**Hand-over after the customer visit: single-pole miniature circuit breaker, B 32 A**

A chain of electrical wholesalers wants its own breaker to protect cables in house and workshop boards, including solar and battery circuits. One type must serve 230 V AC and 220 V DC. DC polarity is known at installation. They expect 500,000 a year, at a middle price.

**Standards:** IEC 60898-1 and -2, curve B, 10 kA, 4,000 operations. It must trip even if someone holds the handle on. A window must show the true state of the contacts, even if they have welded. Open contacts stand at least 4 mm apart. Loss is at most 5 W at 32 A.

**Fit**
- Width 17.5 mm, with neighbours flat against both sides.
- TH35 rail, 7.5 mm deep on a flat plate, with lips 1 or 1.5 mm thick. It clips on by hand and comes off with a screwdriver. Boards hang any way up.
- The board's cover has a window 46 mm high. Its sheet lies 45 to 58 mm in front of the rail's face.
- The door closes 80 mm in front of the rail's face.
- Height at most 100 mm, to leave room for cables. Mass at most 150 g.

**Wiring:** each end takes a stranded copper cable of 1 to 25 mm² and a comb busbar together. The comb's pins are 4 x 1.5 mm, at 17.8 mm pitch, and lie 21 mm in front of the rail. Electricians use PZ2 drivers set to 2.8 N m. No finger may reach live metal (IP20).

**Use:** indoors, around 30 °C. One finger switches it, with no more than 10 N.

**Maker:** a volume maker of small switchgear. The line lays parts into an open workpiece from one side and can't turn it over before it is shut. Mould tools should open in one straight pull; a side slide needs a good reason. Nobody can hand-tune a breaker, so any adjustment must be open to an automatic station on the finished article.

# The design

Positions are x up from the rail's middle, y forward from its face and z across from the middle of the width.

**What the circuit asks**

Curve B at 32 A means holding 1.13 times the rated current and tripping at 1.45 times. The instant trip must lie between 96 and 160 A on AC, and between 128 and 224 A on DC. Each terminal screw clamps with about 2.8 N m / (0.2 x 5 mm) = 2,800 N.

**Fitting the works into 17.5 mm**

1. *Split the case down the middle of its width.* Every part then drops in from one side. A deep box closed from behind loses: 0.5 degrees of draft over 65 mm costs 0.57 mm on each wall, against 0.07 mm in a half 7.45 mm deep. Walls are 1.3 mm, in PA6-GF30 V0. Openings lie on the split, so the shells need no slides.

2. *Stack by function.* The arc chamber lies at the rear, the magnetic release in front of it and the mechanism in the nose, with a terminal at each end. Breaking the arc in two places loses: each pair of contacts would need its own chamber, runners and magnet, and one spring's force would be shared between two contacts.

**Opening whoever holds the handle**

3. *Toggle with a latch.* The handle turns 80 degrees and pushes a wire link against a latch on the carrier. The link passes dead centre by 1.2 mm with its pins centred, so the contact spring holds the handle on. The latch overlaps its trip lever by 0.7 mm. Once freed it folds, and the carrier opens without the handle. A link straight on to the carrier would be simpler, but a held handle would then keep the contacts shut.

4. *Contacts.* The copper lever opens to 4.5 mm. Once it touches, the carrier goes several degrees further and the spring presses the contact. About 19 N at 5.5 mm from the lever's pin gives 19 x 5.5 / 28 = 3.7 N at the contact. The tip is a silver composite, which resists welding; the lever is silver-plated copper.

5. *Flag on the carrier.* Green and red arcs ride on the part that moves the contacts, so welded contacts keep red in the window. The carrier then stops about 14 degrees from "off". A window 3 mm wide would end about level with the green arc, and play or a slanting view could show a sliver. So the window is 1.8 mm wide, cut back by 1.2 mm on that side.

**Two kinds of overcurrent**

6. *Bimetal for overload.* The strip is 0.6 x 7 mm. Its curl follows the square of the current, so from 1.13 to 1.45 times it grows by 1.65. I estimate 1.5 and 2.4 mm, with the latch freed between 1.7 and 2.2 mm. That is narrow, so an M2.5 screw bends the strip's mount on the finished breaker and resin then locks it.

7. *Coil and striker for short circuit.* A bimetal is too slow here. One turn round a hinged flap gives a sixth of the ampere-turns of six, and far less pull. Six turns of 2.5 mm wire pull an armature through 3.4 mm against a preload of about 1.3 N. The plastic striker frees the latch, then knocks the lever open.

**Putting out a DC arc**

8. *Ten steel plates.* They cut the arc into eleven. At an estimated 28 V each that makes 308 V, against 220 V DC. On AC the current's zero helps.

9. *A magnet for small DC currents.* A weak current hardly drives its own arc. A 5 x 10 mm magnet between two steel sheets pushes it toward the plates. This works for one polarity only, which must be marked. A mark doesn't help on a battery, whose current turns round between charging and discharging: a weak arc is then pushed away from the plates and can start a fire. Before release, magnet and chamber must put it out whichever way the current flows, and be tested for it; this may take room from the plates. Steatite shields keep the arc off the sheets, and gas leaves at the upper end, at the rear.

**Cable and comb under one screw**

10. *Floating screw and rising cage.* The M5 screw's tip pinches the comb on the front of a fixed copper bar. Its thread then draws up a steel cage, which pinches the cable behind. A second clamp in line at each end needs at least 9.3 mm (8 mm of cage and a wall), which makes the case about 107 mm high. Side by side, two 9.2 mm flanges don't fit the width. The bar is 8 mm wide in a 9 mm cage, so even a 1 mm² wire (1.1 mm) can't slip past whole.

**Holding on the rail**

11. *Fixed hook above, sprung slide below.* Both taper, to wedge either lip. The spring starts at 3.4 N, against 1.5 N for a 150 g breaker hung upside down.

**Making it at 500,000 a year**

- Shells, handle, carrier, flag, latch, trip lever, slides, striker, guards, pane: injection moulded, in one pull. The handle's sunk field runs out at both sides of the hub; if it ended short of them, it would need a side slide.
- Terminals, contact carrier, runner, yoke, cages: stamped and formed from strip of one thickness, with inner bend radii of half to one and a half thicknesses. Cages are tapped after bending, then case-hardened.
- Lever, bimetal, plates, pole sheets: blanked from strip. Cheeks: die cut from fibre.
- Terminal screws, core, armature, latch pin: cold headed; core and armature are then drilled.
- Coil, link, springs: wound or bent from wire.
- Contact tip: pressed and sintered. Shields and magnet sleeve: pressed or extruded, then fired.
- Rivets and coil tube: cut from tube.
- Bought: axles, magnet, calibration screw and nut, and the braid's cable.

**Order of assembly**

1. Join lower terminal, bimetal and runner; add cage, guard and screw.
2. Join contact carrier, tip, yoke, coil and upper terminal; add core, tube, spring, armature, striker and clamp.
3. Stake the plates into their cheeks.
4. Rivet latch and contact lever to carrier and flag; weld the braid to the lever and to the bimetal.
5. Lay the base flat. Press in the axles; add the first pole sheet and shield, and the calibration screw in its nut.
6. Lay in the thermal unit, magnetic unit, chamber, sleeve and magnet.
7. Add the mechanism, which hangs on the thermal unit by its braid, then the springs, trip lever, handle, link and slides. A post holds the handle spring wound until the handle picks it up.
8. Add pane, second shield and pole sheet, then the cover. Flare six rivets.
9. Calibrate through the lower end with its clamp drawn up; seal and test.

**Check against the brief**

- Width: met, 17.5 mm; the rivets end 0.4 mm below the sides.
- Height: met, 88 mm of 100 mm, or 90.8 mm with the slide pulled out.
- Door: met; the grip reaches 69.6 mm at mid-swing, the door 80 mm.
- Cover window: met, with a nose 45 mm high from y 44 to 60, for a 46 mm opening in a sheet at y 45 to 58.
- Rail: met for both lips; the case reaches 5 mm behind the rail's face, where 7.5 mm is free. Hand or screwdriver moves the slide's nose from 15 to 17.8 mm, past the rail's edge at 17.5 mm, against about 7 N of spring.
- Mass: met, 125 g of 150 g.
- Open gap: met, 4.5 mm, and above 4 mm with the pivots' play.
- Cable and comb: met for up to five breakers in a row. A 25 mm² cable is about 6.4 mm thick and the mouth 7.4 mm; the comb's slot is 5.4 x 1.95 mm. That gives a 4 mm pin 0.7 mm each way, but flat neighbours drift 0.3 mm per pole from the 17.8 mm pitch. For longer rows the slots must widen, or the buyer must agree to gaps of 0.3 mm.
- Screw torque: to be tested. 2,800 N on the M5 thread's 14.2 mm² is 197 MPa.
- Loss: to be tested, estimated at 3.9 W. The strip's 13 mm between joint and braid gives 0.78 x 0.013 / 4.2 x 32² = 2.5 W, and the coil 0.7 W.
- Handle force: to be tested, estimated at 5 N.
- Tripping with the handle held: met by the layout.
- Battery circuits: missed, because DC polarity matters (see 9).
- True indication: to be tested. With welded contacts the green arc ends 1.2 mm outside the window. The pins' play takes about 0.2 mm of that and a view slanted by 45 degrees 0.7 mm, together 0.9 mm. At "off", a slanting view from the other side can show a sliver of red, which isn't the true state: the carrier's red edge must move back by 2 degrees, to 1.15 mm from the window.
- Trip currents: to be tested at 30 °C. I expect about 135 A on AC, and 175 to 220 A on DC, which is close to the limit of 224 A. If any breaker exceeds it, the armature spring needs less preload; the lower limits leave room.
- 10 kA at 230 V AC and 220 V DC, and 4,000 operations: to be tested. The estimated wear allowance is 1.3 mm. The lever's silver is thin, so welding needs watching; if it welds or wears through, the lever must get a composite tip too.
- IP20: to be tested; the least margin at the cable mouths is about 0.5 mm.
- One-sided assembly and automatic adjustment: met.
- Straight-pull tools: met, without a side slide.
- Price: not costed.

The model doesn't have the change for battery circuits yet: its magnet and chamber still work for one polarity only.

Weak spots I accept: the rail slide has no parked position, so the screwdriver must hold it back; and the breaker can't be repaired. The handle spring has about 4.4 N mm at "on" but only 1.5 N mm left at "off", so the handle's full return after a trip needs testing with worst-case friction; if it sticks, the spring must be wound further.

design.py (build123d, millimetres) builds the pieces and their assembly, and ends with product, the parts list, where each made piece names the folder of its shop programs. Its other words: bodies: what moves as one, the first standing still; joins: how the copies of a body hold; joints: a tree, each at 0 in the pose drawn; after: joints that move first; stops: copies that meet at the end of a range; loops: pins that close a linkage; followers: pushed along until they touch; springs: their two ends; cables: drawn only; order: each copy with the way it comes from, and how far; show: about six seconds of the product at work; stands: false if it is held, hung or bolted down; mounted: what a wall, door or bench holds; along: threaded on before the wire is fixed; pushed: stays until it is moved on; in_place: wound, tied or threaded where it sits; limbs: a latch, tab or flap that bends as part of its piece; yearly: how many are made in a year; spec: the ratings, loads, sizes and flows of such a product; tools: tool points with their payload; harnesses: wires and cables with their ends, holds and runs, cut to length. Part 1 of 2:

FILE: design.py
"""Single-pole miniature circuit breaker, B 32 A, for AC and DC, switched off, with its terminals open."""
from math import acos, atan2, copysign, degrees, pi, radians, sqrt, tan

from build123d import *


# Pieces are drawn in the side view: X up from the rail's middle, Y forward from the rail's face, Z across from the seam.
X, Y, Z = Vector(1, 0, 0), Vector(0, 1, 0), Vector(0, 0, 1)
STAND, HANG = ((Align.CENTER, Align.CENTER, end) for end in (Align.MIN, Align.MAX))
DRAFT, PLAY, RUN, TIGHT = 0.5, 0.1, 0.2, 0.02  # RUN: the clearance of a moulded pivot


def polar(radius, angle):
    return X.rotate(Axis.Z, angle) * radius


def bearing(way):
    return degrees(atan2(way.Y, way.X))


# Case. A third number on a corner is its radius.
END, SIDE, WALL = 44, 8.75, 1.3  # half the height, half the width
SHOULDER, FRONT, NOSE, STEP = 44, 60, 22.5, -15.8  # nose to DIN 43880
RAIL, HOOK, BACK = 17.75, 15.9, -5  # foot for a TH35 rail to EN 60715
LIP_THIN, LIP_THICK = 0.9, 1.6  # hook and slide taper between these, and wedge lips of 1 and of 1.5
END_WALL, ROOF, PARTITION = 41.5, 39, 29.8  # terminal shafts
LAP_T, LAP_H = 1.2, 4
FOOT_R, CORNER_R = WALL / 2, 0.8  # where walls, ribs and bosses stand on a shell's floor, and in the room's corners
FLOOR, NOSE_WALL, EAVE = SIDE - WALL, NOSE - WALL, SHOULDER - 2.5
CASE = [(-35, BACK, 0.5), (-RAIL, BACK), (-RAIL, 0), (RAIL, 0), (RAIL, -LIP_THIN), (RAIL - 0.45, -LIP_THICK), (HOOK, -LIP_THICK - PLAY), (HOOK, -2.5), (18, BACK), (38, BACK, 1),
        (END, 4, 1), (END, EAVE), (END - 0.3, EAVE), (END - 0.3, SHOULDER, 2), (NOSE, SHOULDER, 0.4), (NOSE, FRONT, 0.8),
        (STEP, FRONT), (STEP, FRONT - 0.5), (-NOSE, FRONT - 0.8, 0.8), (-NOSE, SHOULDER, 0.4),
        (0.3 - END, SHOULDER, 2), (0.3 - END, EAVE), (-END, EAVE), (-END, 4, 1), (-37, -1), (-35, -1)]
ROOM = [(-END_WALL, 3.5, CORNER_R), (-17, 3.5), (-17, WALL), (RAIL + WALL, WALL, 0.5), (RAIL + WALL, BACK + WALL, 0.6), (37.3, BACK + WALL, CORNER_R),
        (END_WALL, 2.6, 0.6), (END_WALL, ROOF), (PARTITION + 0.3, ROOF), (PARTITION - 0.3, SHOULDER - WALL, CORNER_R), (NOSE_WALL, SHOULDER - WALL, 0.6),
        (NOSE_WALL, FRONT - WALL), (STEP + 1, FRONT - WALL), (-NOSE_WALL, FRONT - 2.1, CORNER_R), (-NOSE_WALL, SHOULDER - WALL, 0.6),
        (0.3 - PARTITION, SHOULDER - WALL), (-PARTITION - 0.3, ROOF), (-END_WALL, ROOF)]
BUMP_R, BUMP_BLEND, SLOT_HALF = 6, 2.5, 5.35
WINDOW, WINDOW_W = (-10.8, -9), 5.2  # its lower edge hides the green arc while the contacts are welded
PANE_Y, PANE_T, PANE_Z = FRONT - WALL - 1.05, 1, (FOOT_R + PLAY - FLOOR, 4)
PANE = [(-20, PANE_Y - 0.65), (STEP + 1, PANE_Y), (-6.5, PANE_Y)]  # the back of the pane's flange, which follows the front wall across the seam
POST_AT = (-2, 25.8)  # this rivet's boss also backs the fixed contact
RIVETS = [(-27.3, 41.1), (19.3, 56.8), POST_AT, (24.8, 13), (35.5, 2.2), (-35.5, 2.2)]
RIVET_D, RIVET_WALL, FLARE_D, SINK_D, SINK = 2.5, 0.3, 3.6, 4, 0.7
SHEATH_R, SHEATH_H, SOCKET_WALL, RIVET_HOLE = 2.1, 5, 0.75, 2.8
# Axles and laps place the cover. Its sockets clear the sheaths, and more so far from the axles, where shrinkage scatters most
SOCKETS = [(at, SHEATH_R + play) for places, play in ((RIVETS[:3], PLAY), (RIVETS[3:], 2 * PLAY)) for at in places]
AXLE_D, AXLE_L, BOSS_R, BOSS_TOP = 2, 16, 2.2, 5.4
AXLE_PLAY, AXLE_SLOT = 0.05, 0.25  # in the cover the main axle has a round hole, and the handle's a slot that points at it

# Handle
HANDLE_AT, SWING = Vector(0, 58.5), 80
HUB_R, HUB_HALF, GRIP_R, GRIP_HALF, GRIP_FROM, GRIP_AT = 4.8, 5.15, 2.3, 6.7, 6.8, 8.8
FLANK = [Vector(3.2, 3.5), Vector(GRIP_R, GRIP_FROM)]
FIELD_DEPTH, FIELD_ANGLE = 0.25, 44  # draft leaves the field 0.2 deep
SEAL_GROOVE, SEAL_D = (GRIP_R - 0.6, GRIP_FROM + 0.4, GRIP_R + 1, GRIP_FROM + 1.4), 1.8
HANDLE_CORES = [*[(polar(2.85, angle), 0.85) for angle in (0, 180, 305)], (Y * 5.3, 1.1)]
HANDLE_PEG, HANDLE_POST, SPRING_PEG_R, POST_R = polar(3.9, 265), Vector(7.5, -2), 0.6, 1
PARK_AT, PARK_R = polar(5.4, 291), 0.7  # holds the handle spring wound until the handle's peg picks its leg up

# Toggle and latch
PIVOT = Vector(-11, 43.5)  # the main axle
CRANK_R, CRANK_OFF, LOBE_R = 4.3, 278, 1.7  # under load the link ends 1.6 past dead centre, which holds the handle on with 4 N at the grip
ARM, ARM_OFF, PROP_ANGLE, OVERLAP = 10, 80, 50, 0.7
EYE = polar(ARM, ARM_OFF)  # the latch pin, from the main axle
KNEE, KNEE_R, EYE_R = polar(4, -14), 1.7, 2.2  # the link's eye, from the latch pin: out of line, so that the freed latch folds wherever the handle is held
PROP, CATCH, _ = polar(ARM, PROP_ANGLE)  # from main axle and latch pin to where the latch stands on the trip lever
TAKE_UP, BACK_OFF, CATCH_ARC = 3.7, 2, 20  # switched off, the catch stands 0.5 clear of the trip lever, and may go 0.3 further back
CATCH_FACE = ARM_OFF - PROP_ANGLE - 90 + TAKE_UP
BACKSTOP_R, BACKSTOP_ANGLE = 1.3, CATCH_FACE + CATCH_ARC + BACK_OFF
BACKSTOP = EYE + polar(CATCH - 0.3, BACKSTOP_ANGLE) + polar(BACKSTOP_R, BACKSTOP_ANGLE + 90)
CRANK, LOBE = HANDLE_AT + polar(CRANK_R, CRANK_OFF), polar(CRANK_R, CRANK_OFF - SWING / 2)
LINK = PIVOT + EYE + KNEE - CRANK
LINK_D, LINK_BEND, LINK_BACK, LINK_TIP = 1.5, 1.6, 6.5, 2
GAP_HALF, LATCH_TOP, CARRIER_LOW, FLAG_LOW, PEG_TOP = 0.9, 3.7, -3.9, -5.3, 5.6  # layers across the width
LATCH_PEG, PAD, PAD_R, PAD_PEG_R = polar(5.5, -62), Vector(0.2, -7.7), 1.1, 1
FLAG_R, FLAG_FROM, FLAG_TO, RED_FROM, RED_TO, CARRIER_STOP = 14, 80, 98, 62, 79, 4.6
CARRIER = [(0, 0), (2, -1), (5, CARRIER_STOP), (10.2, CARRIER_STOP, 0.5), (10.2, 8.4, 1.5), (6.3, 8.4, 1),
           polar(FLAG_R - 0.5, RED_FROM), polar(FLAG_R - 0.5, RED_TO), EYE, (1, 8), (1, 2)]
PIN_HEAD_D, PIN_HEAD_H, PIN_GRIP, TAIL_D, TAIL_L, UPSET_D, UPSET_H = 3.2, 0.8, LATCH_TOP + PLAY - CARRIER_LOW, 1.4, CARRIER_LOW - FLAG_LOW, 2.2, 0.5

# Contacts: 4.5 apart when open, the least gap between the two sides; shut with 3.7 N and 1.3 of wipe once the pins' play is taken up
LEVER_T, SEAT, SLOT_ENDS = 1.5, Vector(-0.6, 4.8), [polar(shift, ARM_OFF - 90) for shift in (PLAY / 2, 1.6)]
LEVER = [(4.5, 12.5, 2.5), (-0.9, 12.5, 2.5), (-0.9, 7.4), (SEAT.X, 7.1), (SEAT.X, 5.9), (-2.4, 5.9, 0.7), (-2.4, 3.7, 0.7), (SEAT.X, 3.7), (SEAT.X, 2.5),
         (-2.7, 2.5, 1.5), (-2.7, -7, 4), (-6, -13.5, 4), (-5, -18, 3), (-6.6, -21.6, 0.7), (-4.6, -22, 0.7), (-0.5, -18.2, 2.5), (-2, -13.8, 2),
         (-0.2, -10.4, 4), (1.7, -4.4, 1.5), (4.4, -0.8, 4)]
TIP_AT, TIP = Vector(-6.2, 25.8), (3.2, 4, 1.2)
STRIP_W, HORN_T, HORN_TOP, HORN_Y, HORN_END = 6, 1.2, 30, 22.2, 19.5
HORN = [(2.2, HORN_TOP - HORN_T / 2), (TIP_AT.X + HORN_T / 2, HORN_TOP - HORN_T / 2), (TIP_AT.X + HORN_T / 2, HORN_Y), (HORN_END, HORN_Y)]
SPRING_X, SPRING_Y = LAP_T - PLAY / 2 - NOSE_WALL, PIVOT.Y + SEAT.Y

# Magnetic release: 6 turns of 4.9 mm2; against its spring's 1.3 N the armature is pulled with 1 N at 3 x the rated current and 2.4 N at 5 x.
# With the play taken up, the hammer runs free for 1.2 of its stroke, frees the latch after 2, and knocks the lever open after 2.5 (after 2 once the contacts have worn by 1)
WIRE_D, COIL_R, COIL_PITCH, TURNS, LEAD, COIL_FROM = 2.5, 5.3, 2.6, 6, 3, 1
COIL_Y = HORN_TOP + COIL_R + WIRE_D / 2
YOKE_T, YOKE_W, YOKE_BEND, YOKE_LEGS, YOKE_Y = 1.2, 11, 0.8, (-1.4, 19), 44.2
YOKE = [(YOKE_LEGS[0], HORN_TOP - HORN_T), (YOKE_LEGS[0], YOKE_Y), (YOKE_LEGS[1], YOKE_Y), (YOKE_LEGS[1], HORN_TOP + 1)]
SADDLE_W, SADDLE_PLAY = 4.8, 0.05  # the yoke's forked leg straddles a waist of the contact carrier, which places it for brazing
CORE_AT = YOKE_LEGS[0] + YOKE_T / 2
CORE_D, CORE_L, CORE_BORE, CUP_D, CUP_L, SPIGOT_D, RIM_D, RIM_H = 6, 8, 2.4, 3.7, 4.3, 4.6, 5.4, 0.6
TUBE_D, TUBE_L, STROKE, ARMATURE_D, ARMATURE_L, ARMATURE_BORE = 7.6, 24.7, 3.4, 5.9, 12.5, 1.6  # pulled in, the armature still fills the yoke's eye; the tube's wall there is the residual gap
YOKE_HOLES = SPIGOT_D + 0.05, TUBE_D + PLAY
ARMATURE = [(0, 0), (ARMATURE_D / 2 - 0.2, 0), (ARMATURE_D / 2, 0.2), (ARMATURE_D / 2, ARMATURE_L - 0.2), (ARMATURE_D / 2 - 0.2, ARMATURE_L), (0, ARMATURE_L)]
STRIKER_D, STRIKER_L, TENON_D, DOME_D, DOME_H = 2.2, RIM_H + YOKE_T + CORE_L + STROKE, ARMATURE_BORE - PLAY, 2.8, 0.6
NECK_D, NECK_L, HAMMER_D, HAMMER_H = 2.9, 1.8, 4.4, 1.7

SCREW_X, ACCESS_D, MOUTH_HALF, NOTCH_HALF, RECESS, RECESS_FROM, RECESS_TO = 35.5, 7.8, 4.1, 1.6, 1.6, 6, 26.5
NOTCH_FROM, NOTCH_TO, PROBE_Y, FUNNELS = 7.8, 29.6, 32.6, [(END, RECESS_FROM), (-END, 0)]
CLAMP_Y, OPENING, COMB_GAP, COMB_HALF, TERMINAL_T, TERMINAL_W, TERMINAL_BEND, BAR_END = 19, 8, 1.85, 2.7, 1.2, 8, 1, 40.8  # no wire passes between bar and cage
KEY_X, KEY_L, KEY_W, LEAD_IN = PARTITION + WALL / 2, 1.2, 5, 0.15  # a tapered waist wedges each bar on the partition
SCREW_D, PITCH, SCREW_L, FLANGE_D, FLANGE_H, HEAD_D, HEAD_H, HEAD_ROUND = 5, 0.8, 14.7, 9.2, 2.2, 7.4, 3.4, 1  # the flat flange keeps it captive
DRIVE_DEPTH, POINT_R, POINT_H = 2.6, 1.25, 0.7
DRIVE = [Vector(p).rotate(Axis.Z, 90 * k) for k in range(4)
         for p in [(2.6, -0.55), (2.6, 0.55), (1.6, 0.55), (1.25, 0.85), (1.35, 1.35), (0.85, 1.25), (0.55, 1.6)]]  # PZ2 with parallel flanks
BAR_Y, COMB_Y, ROOT_X, ROOT_TOP = CLAMP_Y + TERMINAL_T / 2, CLAMP_Y + TERMINAL_T, -24.5, 12
UPPER_TERMINAL = [(15.4, HORN_TOP - TERMINAL_T / 2), (23, HORN_TOP - TERMINAL_T / 2), (26, BAR_Y), (BAR_END, BAR_Y)]
LOWER_TERMINAL = [(ROOT_X - TERMINAL_T / 2, 5), (ROOT_X - TERMINAL_T / 2, ROOT_TOP), (-27.3, BAR_Y), (-BAR_END, BAR_Y)]
CAGE_T, CAGE_L, CAGE_HALF, CAGE_BEND = 2, 8, 5.5, 1
CAGE_TRAVEL = OPENING - 0.13  # with no wire in it, the cage's round corners meet the bar's edges
CAGE_Y, INNER_LAP = CLAMP_Y - OPENING, OPENING + TERMINAL_T + COMB_GAP + CAGE_T / 2
OUTER_LAP = INNER_LAP + CAGE_T + 0.05
CAGE = [(3.7, INNER_LAP), (-CAGE_HALF, INNER_LAP), (-CAGE_HALF, -CAGE_T / 2), (CAGE_HALF, -CAGE_T / 2), (CAGE_HALF, OUTER_LAP), (-4.5, OUTER_LAP)]
RELIEF_X, RELIEF_HALF, CLAW_X, CLAW_FROM, CLAW_TO = 2.8, 3.2, 1.6, 2.4, 4.4  # cut-outs in the cage's sides for the guard's claws
GUARD_T, GUARD_L, GUARD_HALF, GUARD_STEP = 1.7, 7.2, CAGE_HALF + CAGE_T / 2, 1.1

# Thermal release: at 30 C the strip's free tip curls 1.5 at 1.13 x the rated current and 2.4 at 1.45 x. It frees the latch at 1.7 with the pins centred
# and at 2.2 with all play taken up; 0.35 of that is its flex under the latch's friction. Its arm is formed leaning on the calibration screw,
# so each breaker starts late, and the screw brings the trip forward by 0.6 a turn
BIMETAL_T, BIMETAL_W, BIMETAL_FROM, BIMETAL_L, CURL = 0.6, 7, 6, 31.7, 5.5
BIMETAL = [(0, -BIMETAL_W / 2, 0.5), (BIMETAL_L, -BIMETAL_W / 2, 0.5), (BIMETAL_L, BIMETAL_W / 2, 0.5), (0, BIMETAL_W / 2, 0.5)]
SET_D, SET_L, SET_Y, SET_HOLE, NUT_AF, NUT_H = 2.5, 5, 6.8, 2.7, 5, 2
SET_X, RESIN_L = ROOT_X - TERMINAL_T - SET_L, 2
SLIDE_W, SLIDE_LOW, FINGER_W, FINGER_LOW, TOOTH_X, SLIDE_END, TRIP_TRAVEL = NECK_D, PEG_TOP + PLAY, 1.4, 1.6, -6.45, 0.9, 2.6
# Two slotted walls of the base guide the slide; the second also parts contact lever and yoke: two corners, and the slot's bottom
GUIDES = [(-22.4, 33.6, -21.1, 39.5, FINGER_LOW - 0.3), (-4.1, 31, -2.8, 45.2, -NECK_D / 2 - 0.3)]
BRAID_D, BRAID_Y = 3.3, 25

# Arc chamber
RUNNER_T, RUNNER_BEND, RUNNER_Y = 1, 1.5, 3
RUNNER_X = ROOT_X + BIMETAL_T + RUNNER_T / 2
RUNNER = [(RUNNER_X, BIMETAL_FROM), (RUNNER_X, ROOT_TOP), (-19, 22.2), (-5, RUNNER_Y), (HORN_END, RUNNER_Y)]
CHUTE_AT, PLATES, PLATE_T, PLATE_PITCH, PLATE_L, PLATE_HALF = Vector(-1, 12.5), 10, 0.8, 1.7, 19, 6
PLATE_YS = [(k - (PLATES - 1) / 2) * PLATE_PITCH for k in range(PLATES)]
TAB_X, TAB_W, STAKE_W, STAKE_H = 12.5, 5, 5.8, 0.45
CHEEK, CHEEK_T, CHEEK_SLOT = (12, 18), 0.8, (TAB_W + 0.05, PLATE_T + 0.05)
MAGNET_AT, MAGNET_D, MAGNET_L, SLEEVE_D = (-16.2, 9.6), 5, 10, 7.2  # north pole toward the base: with plus below, the arc runs to the plates
SHIELD_T, POLE_T, STACK_PLAY, PADS = 1.9, 1.5, 0.3, [MAGNET_AT, (-12, 25), (-6.5, 13)]
SLEEVE_L = MAGNET_L - 2 * SHIELD_T - STACK_PLAY
PEG_D, PEGS = 2, [(-18.2, 16), (-10.5, 5.8)]  # pegs of the base, behind the runner, carry both shields and both pole sheets
SHIELD = [(-16, 3, 1.5), (-1.4, 3, 0.8), (-1.4, 22.2, 0.8), (-5.4, 22.2, 0.8), (-5.4, 29.5, 0.8), (-16, 29.5, 2), (-21, 21, 2), (-21, 8, 2)]
POLE = [(-15.8, 3.2, 1.5), (-8, 3.2, 1.5), (-2.6, 8, 1), (-2.6, 19, 1), (-6.5, 22, 1), (-6.5, 28.5, 1), (-15.5, 28.5, 1.5), (-20.8, 19.5, 1.5), (-20.8, 8.2, 1.5)]

# Rail slide: reaches 2 behind the lower lip of the TH35 rail and wedges it; its eye lies behind the case's lower funnel
CLIP_HALF, CLIP_BACK, CLIP_NOSE, CLIP_HEEL, CLIP_EYE, CLIP_TRAVEL = 6, -3.4, -15, -19.2, (-42.8, -41), 2.8
LUG, LUG_TOP, CLIP_SEAT, CLIP_SPRING_Y = (-20.6, -19), 2, -30.6, 0.7
CLIP = [(-END, CLIP_BACK), (CLIP_HEEL, CLIP_BACK), (CLIP_HEEL, BACK + PLAY), (CLIP_NOSE - CLIP_TRAVEL, BACK + PLAY), (CLIP_NOSE, -LIP_THICK - 0.5),
        (CLIP_NOSE, -LIP_THICK), (CLIP_NOSE - 0.9, -LIP_THICK), (CLIP_NOSE - 2.1, -LIP_THIN),
        (LUG[1], -LIP_THIN), (LUG[1], LUG_TOP), (LUG[0], LUG_TOP), (LUG[0], -LIP_THIN), (-END, -LIP_THIN)]

# Coil springs: wire, outside, active coils, free length, fitted length
CONTACT_SPRING = (0.6, 4.2, 6, 10.5, PIVOT.X + SEAT.X - SPRING_X)
ARMATURE_SPRING = (0.25, 3.2, 7, 13.5, CUP_L + STROKE)
CLIP_SPRING = (0.4, 3, 11, 12.6, LUG[0] - CLIP_SEAT)
# Torsion springs: wire, coil radius, full turns, and for each leg its peg, the peg's radius and the length beyond it
HANDLE_SPRING = (0.35, 2.6, 3, (HANDLE_PEG.rotate(Axis.Z, SWING / 2), SPRING_PEG_R, 3), (HANDLE_POST, POST_R, 0.8))
TRIP_SPRING = (0.25, 2.3, 3, (PAD, PAD_PEG_R, 0.8), (EYE + LATCH_PEG, SPRING_PEG_R, 0.8))
HANDLE_SPRING_Z, TRIP_SPRING_Z = 0.35 - FLOOR, LATCH_TOP + 0.35

# Laps of the base reach into the cover, along the rail and round its hook, and round both corners under the nose: 6.3 of creepage through the seam
LAP_Y, LAP_X, LAP_UNDER = WALL + LAP_T, NOSE_WALL - LAP_T, SHOULDER - WALL - LAP_T
LAPS = [[(-17.5, 1), (RAIL + 1, 1), (RAIL + 1, BACK + 2), (RAIL + LAP_Y, BACK + 2), (RAIL + LAP_Y, LAP_Y), (-17.5, LAP_Y)],
        *[[(way * x, y) for x, y in ((LAP_X, LAP_UNDER), (reach, LAP_UNDER), (reach, SHOULDER - 1), (NOSE - 1, SHOULDER - 1), (NOSE - 1, top), (LAP_X, top))[::way]]
          for way, reach, top in ((1, 26, 50), (-1, 23.4, 56))]]

# Ribs of both shells: two corners, and how near the seam they end
SHAFT_Y, LEDGE_Y, NUT_TO, NUT_Y = 2.3, CAGE_Y - CAGE_T, NUT_H + PLAY - PARTITION, NUT_AF / 2 + 0.05
RIBS = [(RIVETS[0][0], LAP_UNDER, -NOSE, SHOULDER - 1, LAP_H + 0.2), (RAIL + 1, BACK + 1, RAIL + LAP_Y, 0, LAP_H + 0.2),  # lead the laps' ledges on to a boss and to the back
        (-2.3, 2, CHUTE_AT.X - PLAY, 19, MAGNET_L / 2 + 0.2), (CHUTE_AT.X + PLATE_L + PLAY, 2, 19.3, 23.5, 2),  # before and behind the plates
        (5, 2, 18.5, 3.4, 4.2), (5, 21.6, 18.5, 23.5, 4.2),  # round the cheeks
        (POST_AT[0], 23, 23.6, 24, 0), (22.6, CLAMP_Y - 1.2, 23.6, 24, 0), (22.6, CLAMP_Y - 1.2, PARTITION + 0.5, CLAMP_Y - 0.2, 0),  # the chute's roof
        (PARTITION, SHAFT_Y, END_WALL + 0.5, SHAFT_Y + 1.2, 0),  # keeps the arc's gas from the upper terminal
        *[(x, YOKE_Y - 1.7, x + 1.2, YOKE_Y + 2, 3.8) for x in (2, 10)],  # yoke seats
        (CORE_AT + TUBE_L + PLAY, 32, CORE_AT + TUBE_L + PLAY + WALL, 40, 0),  # behind the coil tube
        *[(-PARTITION - 0.5, y0, NUT_TO + 1, y1, top) for y0, y1, top in ((3, SET_Y - NUT_Y, 0), (SET_Y - 0.5, SET_Y + 0.5, 3), (SET_Y + NUT_Y, SET_Y + NUT_Y + 1, 0))],
        (NUT_TO, 3, NUT_TO + 1, SET_Y + NUT_Y + 1, 0), (SET_X - RESIN_L, 3, -PARTITION - 0.5, LEDGE_Y, 0),  # pocket for the calibration nut; well for its seal
        (-SCREW_X, 3, SET_X, 5, 0),  # ties the well to the rivet's boss
        (-NOSE_WALL - 0.5, SPRING_Y - 0.6, -17.5, SPRING_Y + 0.6, 2.5)]  # beside the contact spring
SHAFT_RIBS = [(PARTITION, SHAFT_Y, PARTITION + WALL, SHOULDER - 1, 0),  # partition
              (PARTITION + 0.5, LEDGE_Y - 1.2, SCREW_X + 2.5, LEDGE_Y, 1.8),  # the open cage rests here
              *[(SCREW_X + x, LEDGE_Y - 0.5, SCREW_X + x + 1, 34.5, CAGE_HALF + CAGE_T / 2 + 0.15) for x in (-3, 1.5)],  # cage guides
              (SCREW_X + CAGE_L / 2 + 0.2, CLAMP_Y - 1, END_WALL + 0.5, COMB_Y + COMB_GAP, COMB_HALF),  # carries the bar's end
              *[(SCREW_X + CAGE_L / 2 + 0.2, y, END_WALL + 0.5, y + 2, MOUTH_HALF + 0.2) for y in (24, 28, 32)]]  # take the screw's torque and the cable's pull
# Cuts from the seam: two corners, and their depth
CUTS = [*[(*corners, CLIP_HALF + 0.15) for corners in ((-38, CLIP_BACK - 0.15, -17, PLAY - LIP_THIN), (CLIP_SEAT, -2, LUG[1], LUG_TOP + 0.3),
                                                       (CLIP_HEEL - CLIP_TRAVEL - 0.3, BACK - 1, -17, -2))],  # rail slide
        (37, -2.6, END, -1.2, 5), (39.5, 0.2, END, 1.6, 5),  # arc vents
        (-END, SET_Y - NOTCH_HALF, PLAY - END_WALL, NOTCH_FROM + 1, NOTCH_HALF),  # way to the calibration screw while the cage is drawn up
        *[(x0, y - thick / 2 - PLAY, x1, y + thick / 2 + PLAY, wide / 2 + PLAY) for x0, x1, y, thick, wide in (
            (0, 12, YOKE_Y, YOKE_T, YOKE_W), (17, 20, HORN_Y, HORN_T, STRIP_W), (17, 20, RUNNER_Y - PLAY, RUNNER_T + 2 * PLAY, STRIP_W))]]  # notches for the strips
SHAFT_CUTS = [*[(END_WALL - PLAY, y0, END, y1, half) for y0, y1, half in (
                  (CAGE_Y + 0.3, CLAMP_Y - 0.3, MOUTH_HALF), (COMB_Y, COMB_Y + COMB_GAP + PLAY, COMB_HALF),  # mouths for cable and comb
                  (NOTCH_FROM, NOTCH_TO, NOTCH_HALF), (PROBE_Y - 0.8, PROBE_Y + 0.7, NOTCH_HALF))],  # notch, and slot for a test probe
              (SCREW_X + ACCESS_D / 2 + WALL, ROOF - 1, END - 1.7, SHOULDER - 1.7, FLOOR)]  # cores the corner
# Tapered seats wedge each bar without play, so that cables don't shift the setting: from and to along the bar, and across it
SEATS = [(PARTITION - 1, PARTITION + 2, 0, KEY_W / 2), (SCREW_X, BAR_END + LEAD_IN, COMB_HALF, TERMINAL_W / 2)]


def outline(points):
    """A face from corners, rounded where they have a radius."""
    with BuildSketch() as sketch:
        Polygon(*[tuple(p)[:2] for p in points], align=None)
        for x, y, radius in (p for p in points if isinstance(p, tuple) and len(p) == 3):
            fillet(sketch.vertices().sort_by_distance((x, y))[0], radius)
    return sketch.face()


def rect(x0, y0, x1, y1):
    return Face.make_rect(abs(x1 - x0), abs(y1 - y0)).moved(Pos((x0 + x1) / 2, (y0 + y1) / 2))


def disc(at, radius):
    return Face(Wire.make_circle(radius)).moved(Pos(at))


def sector(inner, outer, start, end):
    with BuildSketch() as sketch:
        Circle(outer)
        Circle(inner, mode=Mode.SUBTRACT)
        Polygon((0, 0), polar(2 * outer, start), polar(2 * outer, end), align=None, mode=Mode.INTERSECT)
    return sketch.face()


def drafted(face, root, tip, draft=DRAFT):
    """A moulded feature: the face at the height root, narrowing toward the height tip."""
    solid = Solid.extrude_taper(face if face.normal_at().Z > 0 else -face, Z * abs(tip - root), draft)
    return (solid if tip > root else solid.mirror(Plane.XY)).moved(Pos(Z * root))


def rod(at, diameter, low, high):
    return Solid.make_cylinder(diameter / 2, high - low, Plane(Vector(at) + Z * low))


def boss(at, radius, top):
    """A drafted post on a shell's floor, which ends at the height top."""
    height = FLOOR - top
    return Solid.make_cone(radius, radius - height * tan(radians(DRAFT)), height, Plane(Vector(at) + Z * FLOOR, x_dir=Y, z_dir=-Z))


def case_face():
    with BuildSketch() as sketch:
        add([outline(CASE), disc(HANDLE_AT, BUMP_R)])
        fillet([v for v in sketch.vertices() if abs(v.Y - FRONT) < 0.01 and abs(v.X) < BUMP_R], BUMP_BLEND)
    return sketch.face()


def both_ends(boxes):
    return [(way * x0, y0, way * x1, y1, z) for x0, y0, x1, y1, z in boxes for way in (1, -1)]


def side_hollows():
    """The rivets' sinks, and a pocket that cores the wall round each screw's hole"""
    pocket = (SCREW_X - ACCESS_D / 2, ROOF + WALL, SCREW_X + ACCESS_D / 2, SHOULDER - WALL, ACCESS_D / 2 + WALL)
    return [*[rod(at, SINK_D, SIDE - SINK, SIDE) for at in RIVETS], *[drafted(rect(*corners), SIDE, low) for *corners, low in both_ends([pocket])]]


def handle_slot():
    on, off = ([HANDLE_AT + Vector(way * p.X, p.Y).rotate(Axis.Z, -way * SWING / 2) for p in FLANK[::way]] for way in (1, -1))
    return outline([*on, HANDLE_AT + Y * GRIP_AT, *off])


def window():
    return rect(WINDOW[0], FRONT - 2, WINDOW[1], FRONT + 1)


def funnel(start):
    return outline([(start, 0), (start + PLAY, MOUTH_HALF), (RECESS_TO - 1, MOUTH_HALF), (RECESS_TO + 2, NOTCH_HALF), (RECESS_TO + 2, 0)])


def lap_faces():
    return [(outline(lap) & outline(ROOM)).face() for lap in LAPS]


def shell(lap_top, *own):
    """A half of the case, from the seam toward +Z. lap_top: where the ledges under the laps end; own: walls and pegs that only this half has."""
    bosses = [*[(at, radius + SOCKET_WALL, 0) for at, radius in SOCKETS], (HANDLE_AT, BOSS_R, BOSS_TOP), (PIVOT, BOSS_R, BOSS_TOP),
              *[(at, 1.4, (MAGNET_L + STACK_PLAY) / 2 + POLE_T) for at in PADS]]
    with BuildPart() as chambers:
        add([drafted(face, 0, FLOOR) for face in (outline(ROOM), disc(HANDLE_AT, BUMP_R - WALL))])
        add([drafted(outline(lap), FLOOR, lap_top) for lap in LAPS], mode=Mode.SUBTRACT)
        add([drafted(rect(*corners), FLOOR, top) for *corners, top in RIBS + both_ends(SHAFT_RIBS)], mode=Mode.SUBTRACT)
        add([*own, *[boss(*sizes) for sizes in bosses]], mode=Mode.SUBTRACT)
        fillet(chambers.edges().group_by(Axis.Z)[-1], FOOT_R)
    with BuildPart() as part:
        add([drafted(case_face(), 0, SIDE), *own])
        add(chambers.part, mode=Mode.SUBTRACT)
        add([drafted(rect(*corners), 0, depth) for *corners, depth in CUTS + both_ends(SHAFT_CUTS)], mode=Mode.SUBTRACT)
        for x0, x1, low, high in SEATS:
            with BuildSketch(*[Plane.YZ.offset(x) for x in (x0, -x1)]):
                add(outline([(CLAMP_Y - LEAD_IN, low), (COMB_Y + LEAD_IN, low), (COMB_Y - TIGHT, high + 0.05), (CLAMP_Y + TIGHT, high + 0.05)]))
            extrude(amount=x1 - x0, mode=Mode.SUBTRACT)
        # The handle's slot, whose ends are its stops
        add([drafted(face, 0, SLOT_HALF) for face in (handle_slot(), disc(HANDLE_AT, HUB_R + 0.2))], mode=Mode.SUBTRACT)
        # The rail slide's stop and its spring's guide
        add([drafted(rect(x - 1.2, PLAY - LIP_THIN, x, LUG_TOP + 0.6), CLIP_HALF + 0.15, CLIP_SPRING[1] / 2 + 0.2) for x in (LUG[0] - CLIP_TRAVEL, CLIP_SEAT + 3.6)])
        # Funnels; the lower one runs out at the back and leads a screwdriver to the rail slide's eye
        for x, start in FUNNELS:
            with BuildSketch(Plane.YZ.offset(x)):
                add(funnel(start))
            extrude(amount=RECESS, both=True, mode=Mode.SUBTRACT)
        with Locations(*[Plane((way * SCREW_X, ROOF), z_dir=Y) for way in (1, -1)]):
            Cylinder(ACCESS_D / 2, SHOULDER - ROOF, align=STAND, mode=Mode.SUBTRACT)
            Cylinder(FLANGE_D / 2 + 0.15, FLANGE_H + COMB_GAP + 0.3, align=HANG, mode=Mode.SUBTRACT)
        with Locations(Plane((SET_X - RESIN_L, SET_Y), z_dir=X)):
            Cylinder(SET_HOLE / 2, RESIN_L + SET_L, align=STAND, mode=Mode.SUBTRACT)
        add(side_hollows(), mode=Mode.SUBTRACT)
    return part.part


def pane_ledge(root, tip):
    return drafted(rect(WINDOW[1] - 4.5, PANE_Y - 1.1, WINDOW[1] - 1.5, PANE_Y - 0.05), root, tip)


def make_base():
    buffer = rect(GUIDES[1][0], YOKE_Y + YOKE_T / 2 + PLAY, 3.2, PIVOT.Y + CARRIER_STOP)
    slot, top = SLIDE_W / 2 + 0.2, FLOOR - 0.25
    own = [drafted(rect(SPRING_X - 0.5, SPRING_Y - 3.5, SPRING_X + 2, SPRING_Y - 2.3), FLOOR, 0),  # seats the contact spring
           drafted(buffer, FLOOR, GAP_HALF + PLAY),  # takes the opening carrier's blow
           *[drafted(rect(*corners), FLOOR, -top) for *corners, low in GUIDES], *[boss(at, PEG_D / 2, -top) for at in PEGS]]
    with BuildPart() as part:
        add(shell(0, *own).mirror(Plane.XY))
        add([drafted(offset(face, -PLAY, mode=Mode.PRIVATE).face(), 0, LAP_H) for face in lap_faces()])
        add([drafted(disc(at, SHEATH_R), 0, SHEATH_H) for at in RIVETS])  # sheaths lengthen the creepage to the rivets
        add(drafted(offset(buffer, -1, mode=Mode.PRIVATE).face(), -GAP_HALF, -FLOOR), mode=Mode.SUBTRACT)
        add([drafted(rect(x0 - 0.2, COIL_Y - slot, x1 + 0.2, COIL_Y + slot), top, low) for x0, _, x1, _, low in GUIDES], mode=Mode.SUBTRACT)
        add([drafted(disc(HANDLE_AT + at, radius), -FLOOR, high - BOSS_TOP) for at, radius, high in ((HANDLE_POST, POST_R, 1), (PARK_AT, PARK_R, -0.7))])
        add(drafted(window(), 0, -WINDOW_W), mode=Mode.SUBTRACT)
        add(pane_ledge(-FLOOR, FLAG_LOW - 0.3))
        add([rod(at, AXLE_D - TIGHT, -AXLE_L / 2, 0) for at in (HANDLE_AT, PIVOT)], mode=Mode.SUBTRACT)  # the axles are pressed in, and stand upright under the springs
        add([drafted(disc(at, RIVET_HOLE / 2), SHEATH_H, -SIDE) for at in RIVETS], mode=Mode.SUBTRACT)
    return part.part


def make_cover():
    with BuildPart() as part:
        add(shell(LAP_H + 0.2))
        add(pane_ledge(FLOOR, 2))
        add([drafted(face, 0, LAP_H + 0.2) for face in lap_faces()], mode=Mode.SUBTRACT)
        add(drafted(disc(HANDLE_AT + LOBE.rotate(Axis.Z, -SWING / 2), LOBE_R + 0.3), 0, SLOT_HALF), mode=Mode.SUBTRACT)  # room for the crank
        add([drafted(disc(at, radius), 0, SHEATH_H + 0.2) for at, radius in SOCKETS], mode=Mode.SUBTRACT)
        with Locations(*RIVETS):
            Hole(RIVET_HOLE / 2)
        with BuildSketch(Plane(HANDLE_AT + Z * BOSS_TOP)):
            SlotOverall(AXLE_D + AXLE_SLOT, AXLE_D + AXLE_PLAY, rotation=bearing(HANDLE_AT - PIVOT))
        extrude(amount=AXLE_L / 2 - BOSS_TOP, mode=Mode.SUBTRACT)
        with Locations(*[Plane(at + Z * BOSS_TOP, z_dir=-Z) for at in (HANDLE_AT, PIVOT)]):
            CounterSinkHole((AXLE_D + AXLE_PLAY) / 2, AXLE_D / 2 + 0.4, AXLE_L / 2 - BOSS_TOP, 60)  # the cones find the axles
    return part.part


def make_pane():
    """Shuts the window against probes and arc gas."""
    with BuildPart() as part:
        with BuildSketch(Plane.XY.offset(PANE_Z[0])):
            add(outline([*PANE, *[(x, y + PANE_T) for x, y in PANE[::-1]]]))
        extrude(amount=PANE_Z[1] - PANE_Z[0])
        with Locations((WINDOW[0] + PLAY, PANE_Y, PLAY - WINDOW_W)):
            Box(WINDOW[1] - WINDOW[0] - 2 * PLAY, FRONT - 0.3 - PANE_Y, WINDOW_W - 2 * PLAY, align=Align.MIN)
    return part.part


def make_handle():
    with BuildSketch() as grip:
        add([disc(Y * GRIP_AT, GRIP_R), rect(-GRIP_R, GRIP_FROM, GRIP_R, GRIP_AT)])
    with BuildSketch() as hub:
        Circle(HUB_R)
        add([outline([*FLANK, *[Vector(-p.X, p.Y) for p in FLANK[::-1]]]), grip.face()])
    with BuildPart() as part:
        add(drafted(disc(LOBE, LOBE_R), 0, HUB_HALF))  # the crank stands on the cover's side, clear of the red sector
        for way in (1, -1):
            add([drafted(hub.face(), 0, way * HUB_HALF), drafted(grip.face(), 0, way * GRIP_HALF)])
            add([drafted(disc(at, radius), way * GRIP_HALF, way * 0.6) for at, radius in HANDLE_CORES], mode=Mode.SUBTRACT)
            add(drafted(disc(Y * GRIP_AT, SEAL_D / 2), way * GRIP_HALF, 0), mode=Mode.SUBTRACT)  # eye for a sealing wire or a lock
        add([drafted(sector(HUB_R - FIELD_DEPTH, HUB_R + 1, 0, FIELD_ANGLE), way * GRIP_HALF, 0) for way in (1, -1)], mode=Mode.SUBTRACT)  # sunk field, which runs out at both sides of the hub
        add(drafted(rect(*SEAL_GROOVE), -GRIP_HALF, 0), mode=Mode.SUBTRACT)  # groove along half the grip
        add(rod(HANDLE_PEG, 2 * SPRING_PEG_R, 0.1 - FLOOR, PLAY - HUB_HALF))
        chamfer(part.edges().group_by(Axis.Z)[0], 0.25)
        Hole((AXLE_D + RUN) / 2, HUB_HALF)
        add(rod(LOBE, LINK_D + RUN, LINK_TIP - RUN, HUB_HALF), mode=Mode.SUBTRACT)
    return part.part


def make_link():
    with BuildPart() as part:
        with BuildLine(Plane.XZ):
            FilletPolyline((0, LINK_TIP), (0, LINK_BACK), (LINK.length, LINK_BACK), (LINK.length, LINK_TIP), radius=LINK_BEND)
        with BuildSketch(Plane.XY.offset(LINK_TIP)):
            Circle(LINK_D / 2)
        sweep()
    return part.part


def make_carrier():
    with BuildPart() as part:
        with BuildSketch():
            add([outline(CARRIER), disc((0, 0), EYE_R), disc(EYE, EYE_R)])
            add([disc((0, 0), (AXLE_D + RUN) / 2), disc(EYE, (AXLE_D - TIGHT) / 2)], mode=Mode.SUBTRACT)
        extrude(amount=GAP_HALF + CARRIER_LOW)
        add(drafted(sector(FLAG_R - 1, FLAG_R, RED_FROM, RED_TO), 0, GAP_HALF + FLAG_LOW))  # stands behind the window while the contacts are shut
        add(rod(BACKSTOP, 2 * BACKSTOP_R, -1, 3.2))  # the latch's stop
    return part.part


def make_flag():
    with BuildPart() as part:
        with BuildSketch():
            add(outline([polar(2, ARM_OFF + 90), polar(2, ARM_OFF - 90), EYE + polar(2, ARM_OFF - 90), EYE, polar(FLAG_R - 0.5, FLAG_FROM), polar(FLAG_R - 0.5, FLAG_TO - 5)]))
            add([disc((0, 0), EYE_R), disc(EYE, EYE_R)])
            add([disc((0, 0), (AXLE_D + RUN) / 2), disc(EYE, (TAIL_D + PLAY) / 2)], mode=Mode.SUBTRACT)
        extrude(amount=TAIL_L)
        add(drafted(sector(FLAG_R - 1, FLAG_R, FLAG_FROM, FLAG_TO), 0, 0.3 - FLAG_LOW))
    return part.part


def make_latch():
    heel = [polar(CATCH - OVERLAP / 2, CATCH_FACE - angle) for angle in (13, 0)]
    with BuildPart() as part:
        with BuildSketch():
            add(sector(1.5, CATCH + OVERLAP / 2, CATCH_FACE, CATCH_FACE + CATCH_ARC))  # the catch, and the arc that holds the trip lever off once tripped
            add(outline([(0, 0), polar(2, CATCH_FACE - 80), *heel]))  # the trip lever's stop
            add([disc((0, 0), EYE_R), disc(KNEE, KNEE_R), outline([Y * KNEE_R, (0, 0), polar(CATCH - 1.6, CATCH_FACE + CATCH_ARC), KNEE + X * 1.5, KNEE + Y * 1.5])])
            Circle((AXLE_D + RUN) / 2, mode=Mode.SUBTRACT)
        extrude(amount=LATCH_TOP - GAP_HALF)
        add(rod(KNEE, LINK_D + RUN, LINK_TIP - RUN - GAP_HALF, LATCH_TOP), mode=Mode.SUBTRACT)  # blind, to keep the link from the live lever
        add(rod(LATCH_PEG, 2 * SPRING_PEG_R, 0, PEG_TOP - GAP_HALF))
    return part.part


def make_trip_lever():
    with BuildPart() as part:
        with BuildSketch():
            add(rect(0, OVERLAP / 2, PROP, -1.7).rotate(Axis.Z, ARM_OFF - PROP_ANGLE))
            Circle(PROP, mode=Mode.INTERSECT)  # the prop's end is concentric, so the latch's load gives it no torque
            add([disc((0, 0), EYE_R), outline([(-1.5, 0), (1.5, 0), PAD + X * PAD_R, PAD - X * PAD_R]), disc(PAD, PAD_R)])
        extrude(amount=LATCH_TOP - GAP_HALF)
        Cylinder(TRIP_SPRING[1] - 0.35, BOSS_TOP - PLAY - GAP_HALF, align=STAND)  # the spring's arbor
        add(rod(PAD, 2 * PAD_PEG_R, 0, PEG_TOP - GAP_HALF))
        Hole((AXLE_D + RUN) / 2)
    return part.part


def make_latch_pin(upset_d=UPSET_D, upset_h=UPSET_H):
    """The shoulder leaves latch and contact lever free; the tail is riveted over the flag."""
    end = -PIN_GRIP - TAIL_L
    with BuildPart() as part:
        Cylinder(PIN_HEAD_D / 2, PIN_HEAD_H, align=STAND)
        add([rod((0, 0), AXLE_D, -PIN_GRIP, 0), rod((0, 0), TAIL_D, end, -PIN_GRIP), rod((0, 0), upset_d, end - upset_h, end)])
    return part.part


def make_contact_lever():
    with BuildPart() as part:
        with BuildSketch():
            add(outline(LEVER))
            add(disc(EYE, (AXLE_D + PLAY) / 2), mode=Mode.SUBTRACT)
            SlotArc(Edge.make_line(*SLOT_ENDS), AXLE_D + PLAY, mode=Mode.SUBTRACT)  # lifts off the main axle once the contacts touch
        extrude(amount=LEVER_T / 2, both=True)
    return part.part


def strip(points, thickness, inner, width):
    """A bent strip, from its middle line and inner bend radius."""
    with BuildPart() as part:
        with BuildSketch():
            with BuildLine():
                FilletPolyline(*points, radius=inner + thickness / 2)
            trace(line_width=thickness)
        extrude(amount=width / 2, both=True)
    return part.part


def make_contact_carrier():
    with BuildPart() as part:
        add(strip(HORN, HORN_T, HORN_T, STRIP_W))
        with Locations(*[(YOKE_LEGS[0], HORN_TOP, way * (STRIP_W + SADDLE_W) / 2) for way in (1, -1)]):
            Box(YOKE_T + SADDLE_PLAY, 2 * HORN_T, STRIP_W, mode=Mode.SUBTRACT)
    return part.part


def make_runner():
    return strip(RUNNER, RUNNER_T, RUNNER_BEND, STRIP_W)


def make_contact_tip():
    with BuildPart() as part:
        Box(*TIP, align=STAND)
        fillet(part.edges().filter_by(Axis.Z), 0.4)
    return part.part


def key_notches(x):
    """The two tapered notches that leave a bar's waist at x."""
    return [[(x + along, side * across) for along, across in ((-KEY_L / 2, KEY_W / 2), (KEY_L / 2, KEY_W / 2), (KEY_L / 2 + 2 * LEAD_IN, KEY_W / 2 + 2), (-KEY_L / 2 - 2 * LEAD_IN, KEY_W / 2 + 2))[::side]]
            for side in (1, -1)]


def terminal(points):
    with BuildPart() as part:
        add(strip(points, TERMINAL_T, TERMINAL_BEND, TERMINAL_W))
        with BuildSketch(Plane.XZ.offset(-BAR_Y)):
            add([outline(notch) for notch in key_notches(copysign(KEY_X, points[-1][0]))])
        extrude(amount=TERMINAL_T, both=True, mode=Mode.SUBTRACT)
    return part.part


def make_upper_terminal():
    return terminal(UPPER_TERMINAL)


def make_lower_terminal():
    return terminal(LOWER_TERMINAL)


def make_cage():
    with BuildPart() as part:
        add(strip(CAGE, CAGE_T, CAGE_BEND, CAGE_L).rotate(Axis.Y, -90))
        with BuildSketch(Plane.XY.offset(RELIEF_HALF), Plane.XY.offset(-RELIEF_HALF - CAGE_HALF)):
            add([rect(RELIEF_X, -2 * CAGE_T, CAGE_L, CLAW_TO), rect(CLAW_X, CLAW_FROM, CAGE_L, CLAW_TO)])
        extrude(amount=CAGE_HALF, mode=Mode.SUBTRACT)
        with Locations(Plane(Y * OUTER_LAP, z_dir=Y)):
            Hole(SCREW_D / 2, 2 * CAGE_T)
    return part.part


def make_guard():
    """An insulating shutter that rides on the cage and shuts the mouth behind the conductor; the end wall keeps its claws in the cage's sides."""
    edge, tongue = CAGE_L / 2, COMB_HALF - 0.2
    with BuildPart() as part:
        with BuildSketch(Plane.YZ.offset(edge)):
            add([rect(-GUARD_L, -GUARD_HALF, -GUARD_STEP, GUARD_HALF), rect(-GUARD_L, -tongue, -PLAY, tongue)])
        extrude(amount=GUARD_T)
        with BuildSketch(Plane.XY.offset(GUARD_HALF - CAGE_T), Plane.XY.offset(-GUARD_HALF)):
            add([rect(RELIEF_X + PLAY / 2, -GUARD_L, edge, CLAW_TO - PLAY / 2), rect(CLAW_X + PLAY / 2, CLAW_FROM + PLAY / 2, edge, CLAW_TO - PLAY / 2)])
        extrude(amount=CAGE_T)
    return part.part


def make_terminal_screw():
    with BuildPart() as part:
        Cylinder(HEAD_D / 2, HEAD_H, align=STAND)
        add([rod((0, 0), FLANGE_D, 0, FLANGE_H), rod((0, 0), SCREW_D, -SCREW_L, 0)])
        fillet(part.edges().group_by(Axis.Z)[-1], HEAD_ROUND)
        chamfer(part.edges().group_by(Axis.Z)[0], 0.5)
        with BuildSketch(Plane.XY.offset(HEAD_H)):
            add(outline(DRIVE))
        extrude(amount=-DRIVE_DEPTH, mode=Mode.SUBTRACT)
        with Locations(Z * (HEAD_H - DRIVE_DEPTH)):
            Cone(0, POINT_R, POINT_H, align=HANG, mode=Mode.SUBTRACT)  # room for the bit's point
    return part.part


def make_bimetal():
    with BuildPart() as part:
        with BuildSketch():
            add(outline(BIMETAL))
        extrude(amount=BIMETAL_T)
    return part.part


def make_trip_slide():
    """A fork on the bimetal's tip, a tooth that draws the trip lever one way only, and a tail that runs in the base."""
    left, right, top, crotch, tooth = ROOT_X - 0.15, ROOT_X + BIMETAL_T + 0.15, FLOOR - 0.15, BIMETAL_W / 2 + PLAY, LATCH_TOP + 0.2
    back = FLOOR - FOOT_R  # the fork passes under the foot of a rivet's boss
    with BuildPart() as part:
        with BuildSketch():
            add(outline([(left - FINGER_W, back), (left - FINGER_W, FINGER_LOW), (left, FINGER_LOW), (left, crotch), (right, crotch), (right, FINGER_LOW),
                         (right + FINGER_W, FINGER_LOW), (right + FINGER_W, SLIDE_LOW, 0.6), (TOOTH_X, SLIDE_LOW), (TOOTH_X, tooth), (TOOTH_X + FINGER_W, tooth),
                         (TOOTH_X + FINGER_W, SLIDE_LOW), (SLIDE_END, SLIDE_LOW), (SLIDE_END, top), (right + FINGER_W, top), (right, back)]))
        extrude(amount=SLIDE_W / 2, both=True)
    return part.part


def wound(wire, radius, pitch, turns, first, last):
    """A right-hand coil about Z that starts on X, with a straight leg at each end."""
    with BuildPart() as part:
        with BuildLine() as path:
            coil = Helix(pitch, pitch * turns, radius)
            leg = Line(coil @ 0 - (coil % 0) * first, coil @ 0)
            Line(coil @ 1, coil @ 1 + (coil % 1) * last)
        with BuildSketch(Plane(leg @ 0, z_dir=leg % 0)):
            Circle(wire / 2)
        sweep(path=path.wire())
    return part.part


def make_coil():
    return wound(WIRE_D, COIL_R, COIL_PITCH, TURNS, LEAD, LEAD)


def torsion(wire, radius, turns, first, last):
    """A spring whose legs lie on two pegs: the angle at which its coil starts, its sizes, and its legs' tips."""
    angles, legs = [], []
    for way, (peg, peg_r, beyond) in ((1, first), (-1, last)):
        reach = radius + peg_r + wire / 2
        angles.append(bearing(peg) + way * degrees(acos(reach / peg.length)))
        legs.append(sqrt(peg.length ** 2 - reach ** 2) + beyond)
    turns, pitch = turns + (angles[1] - angles[0]) % 360 / 360, wire + 0.03
    rise = pitch / (2 * pi * radius)
    tips = [polar(radius, angle) + (polar(1, angle + 90) + Z * rise) * leg + Z * z for angle, leg, z in zip(angles, (-legs[0], legs[1]), (0, pitch * turns))]
    return angles[0], (wire, radius, pitch, turns, *legs), tips


def make_handle_spring():
    return wound(*torsion(*HANDLE_SPRING)[1])


def make_trip_spring():
    return wound(*torsion(*TRIP_SPRING)[1])


def tube(outside, bore, length):
    with BuildPart() as part:
        Cylinder(outside / 2, length, align=STAND)
        Hole(bore / 2)
    return part.part


def coil_spring(wire, outside, coils, free, fitted):
    return tube(outside, outside - 2 * wire, fitted)


def make_contact_spring():
    return coil_spring(*CONTACT_SPRING)


def make_armature_spring():
    return coil_spring(*ARMATURE_SPRING)


def make_slide_spring():
    return coil_spring(*CLIP_SPRING)


def make_yoke():
    with BuildPart() as part:
        add(strip(YOKE, YOKE_T, YOKE_BEND, YOKE_W))
        for x, diameter in zip(YOKE_LEGS, YOKE_HOLES):
            with Locations(Plane((x, COIL_Y), z_dir=X)):
                Hole(diameter / 2, YOKE_T)
        with Locations(YOKE[0]):
            Box(2 * YOKE_T, 2 * HORN_T, SADDLE_W + SADDLE_PLAY, mode=Mode.SUBTRACT)
    return part.part


def make_core(rim_d=RIM_D, rim_h=RIM_H):
    """The spigot's rim is spread over the yoke."""
    with BuildPart() as part:
        Cylinder(CORE_D / 2, CORE_L, align=STAND)
        add([rod((0, 0), SPIGOT_D, -YOKE_T, 0), rod((0, 0), rim_d, -YOKE_T - rim_h, -YOKE_T)])
        with Locations(Z * CORE_L):
            CounterBoreHole(CORE_BORE / 2, CUP_D / 2, CUP_L)
    return part.part


def make_armature():
    with BuildPart() as part:
        with BuildSketch(Plane.XZ):
            Polygon(*ARMATURE, align=None)
        revolve()
        Hole(ARMATURE_BORE / 2)
    return part.part


def make_striker(dome_d=DOME_D, dome_h=DOME_H):
    """Of plastic, so that no metal narrows the open gap; its shoulder takes the armature's blow, and its end is hot-staked behind the armature."""
    end = -STRIKER_L - ARMATURE_L
    with BuildPart() as part:
        Cylinder(NECK_D / 2, NECK_L, align=STAND)
        add(rod((0, 0), HAMMER_D, NECK_L, NECK_L + HAMMER_H))
        add([rod((0, 0), STRIKER_D, -STRIKER_L, 0), rod((0, 0), TENON_D, end, -STRIKER_L), rod((0, 0), dome_d, end - dome_h, end)])
    return part.part


def make_coil_tube():
    return tube(TUBE_D, CORE_D + PLAY, TUBE_L)


def plate_outline(head_w, head_h):
    """A splitter plate with its V notch and two tabs, whose ends are spread to head_w."""
    out = PLATE_HALF + CHEEK_T
    tab = [(TAB_W / 2, PLATE_HALF), *([(TAB_W / 2, out), (head_w / 2, out)] if head_w > TAB_W else []), (head_w / 2, out + head_h)]
    half = [(8, 0.7, 0.5), (0, 3.2, 0.5), (0, PLATE_HALF, 0.5), *[(TAB_X - x, y) for x, y in tab], *[(TAB_X + x, y) for x, y in tab[::-1]], (PLATE_L, PLATE_HALF, 0.5)]
    return [(x, -y, *r) for x, y, *r in half] + half[::-1]


def make_splitter_plate(head_w=STAKE_W, head_h=STAKE_H):
    with BuildPart() as part:
        with BuildSketch():
            add(outline(plate_outline(head_w, head_h)))
        extrude(amount=PLATE_T / 2, both=True)
    return part.part


def make_cheek():
    with BuildPart() as part:
        with BuildSketch():
            RectangleRounded(*CHEEK, CHEEK_T)
            with GridLocations(0, PLATE_PITCH, 1, PLATES):
                Rectangle(*CHEEK_SLOT, mode=Mode.SUBTRACT)
        extrude(amount=CHEEK_T)
    return part.part

def make_arc_shield():
    with BuildPart() as part:
        with BuildSketch():
            add(outline(SHIELD))
            add([disc(MAGNET_AT, MAGNET_D / 2 + 0.15), *[disc(at, PEG_D / 2 + 0.15) for at in PEGS]], mode=Mode.SUBTRACT)
        extrude(amount=SHIELD_T)
    return part.part


def make_pole_sheet():
    with BuildPart() as part:
        with BuildSketch():
            add(outline(POLE))
            with Locations(*PEGS):
                Circle((PEG_D + RUN) / 2, mode=Mode.SUBTRACT)
        extrude(amount=POLE_T)
    return part.part


def make_magnet_sleeve():
    return tube(SLEEVE_D, MAGNET_D + 0.2, SLEEVE_L)


def make_rail_slide():
    with BuildPart() as part:
        with BuildSketch():
            add(outline(CLIP))
        extrude(amount=CLIP_HALF, both=True)
        extrude(rect(CLIP_EYE[0], BACK, CLIP_EYE[1], 0), amount=CLIP_HALF / 2, both=True, mode=Mode.SUBTRACT)  # eye for a screwdriver
    return part.part


def make_rivet():
    grip = SIDE - SINK
    with BuildPart() as part:
        Cylinder(RIVET_D / 2, 2 * grip)
        with Locations(*[Z * way * (grip + RIVET_WALL / 2) for way in (1, -1)]):
            Cylinder(FLARE_D / 2, RIVET_WALL)
        Hole(RIVET_D / 2 - RIVET_WALL)
    return part.part


def chamfered(diameter, length):
    with BuildPart() as part:
        Cylinder(diameter / 2, length, align=STAND)
        chamfer(part.edges().filter_by(GeomType.CIRCLE), 0.2)
    return part.part


def make_axle():
    return chamfered(AXLE_D, AXLE_L)


def make_magnet():
    return chamfered(MAGNET_D, MAGNET_L)


def make_calibration_screw():
    with BuildPart() as part:
        add(rod((0, 0), SET_D, -SET_L, 0))
        chamfer(part.edges().group_by(Axis.Z)[0], 0.3)
        with BuildSketch():
            RegularPolygon(0.65, 6, major_radius=False)
        extrude(amount=-2, mode=Mode.SUBTRACT)
    return part.part


def make_calibration_nut():
    with BuildPart() as part:
        with BuildSketch():
            RegularPolygon(NUT_AF / 2, 6, major_radius=False)
        extrude(amount=NUT_H)
        Hole(SET_D / 2)
    return part.part
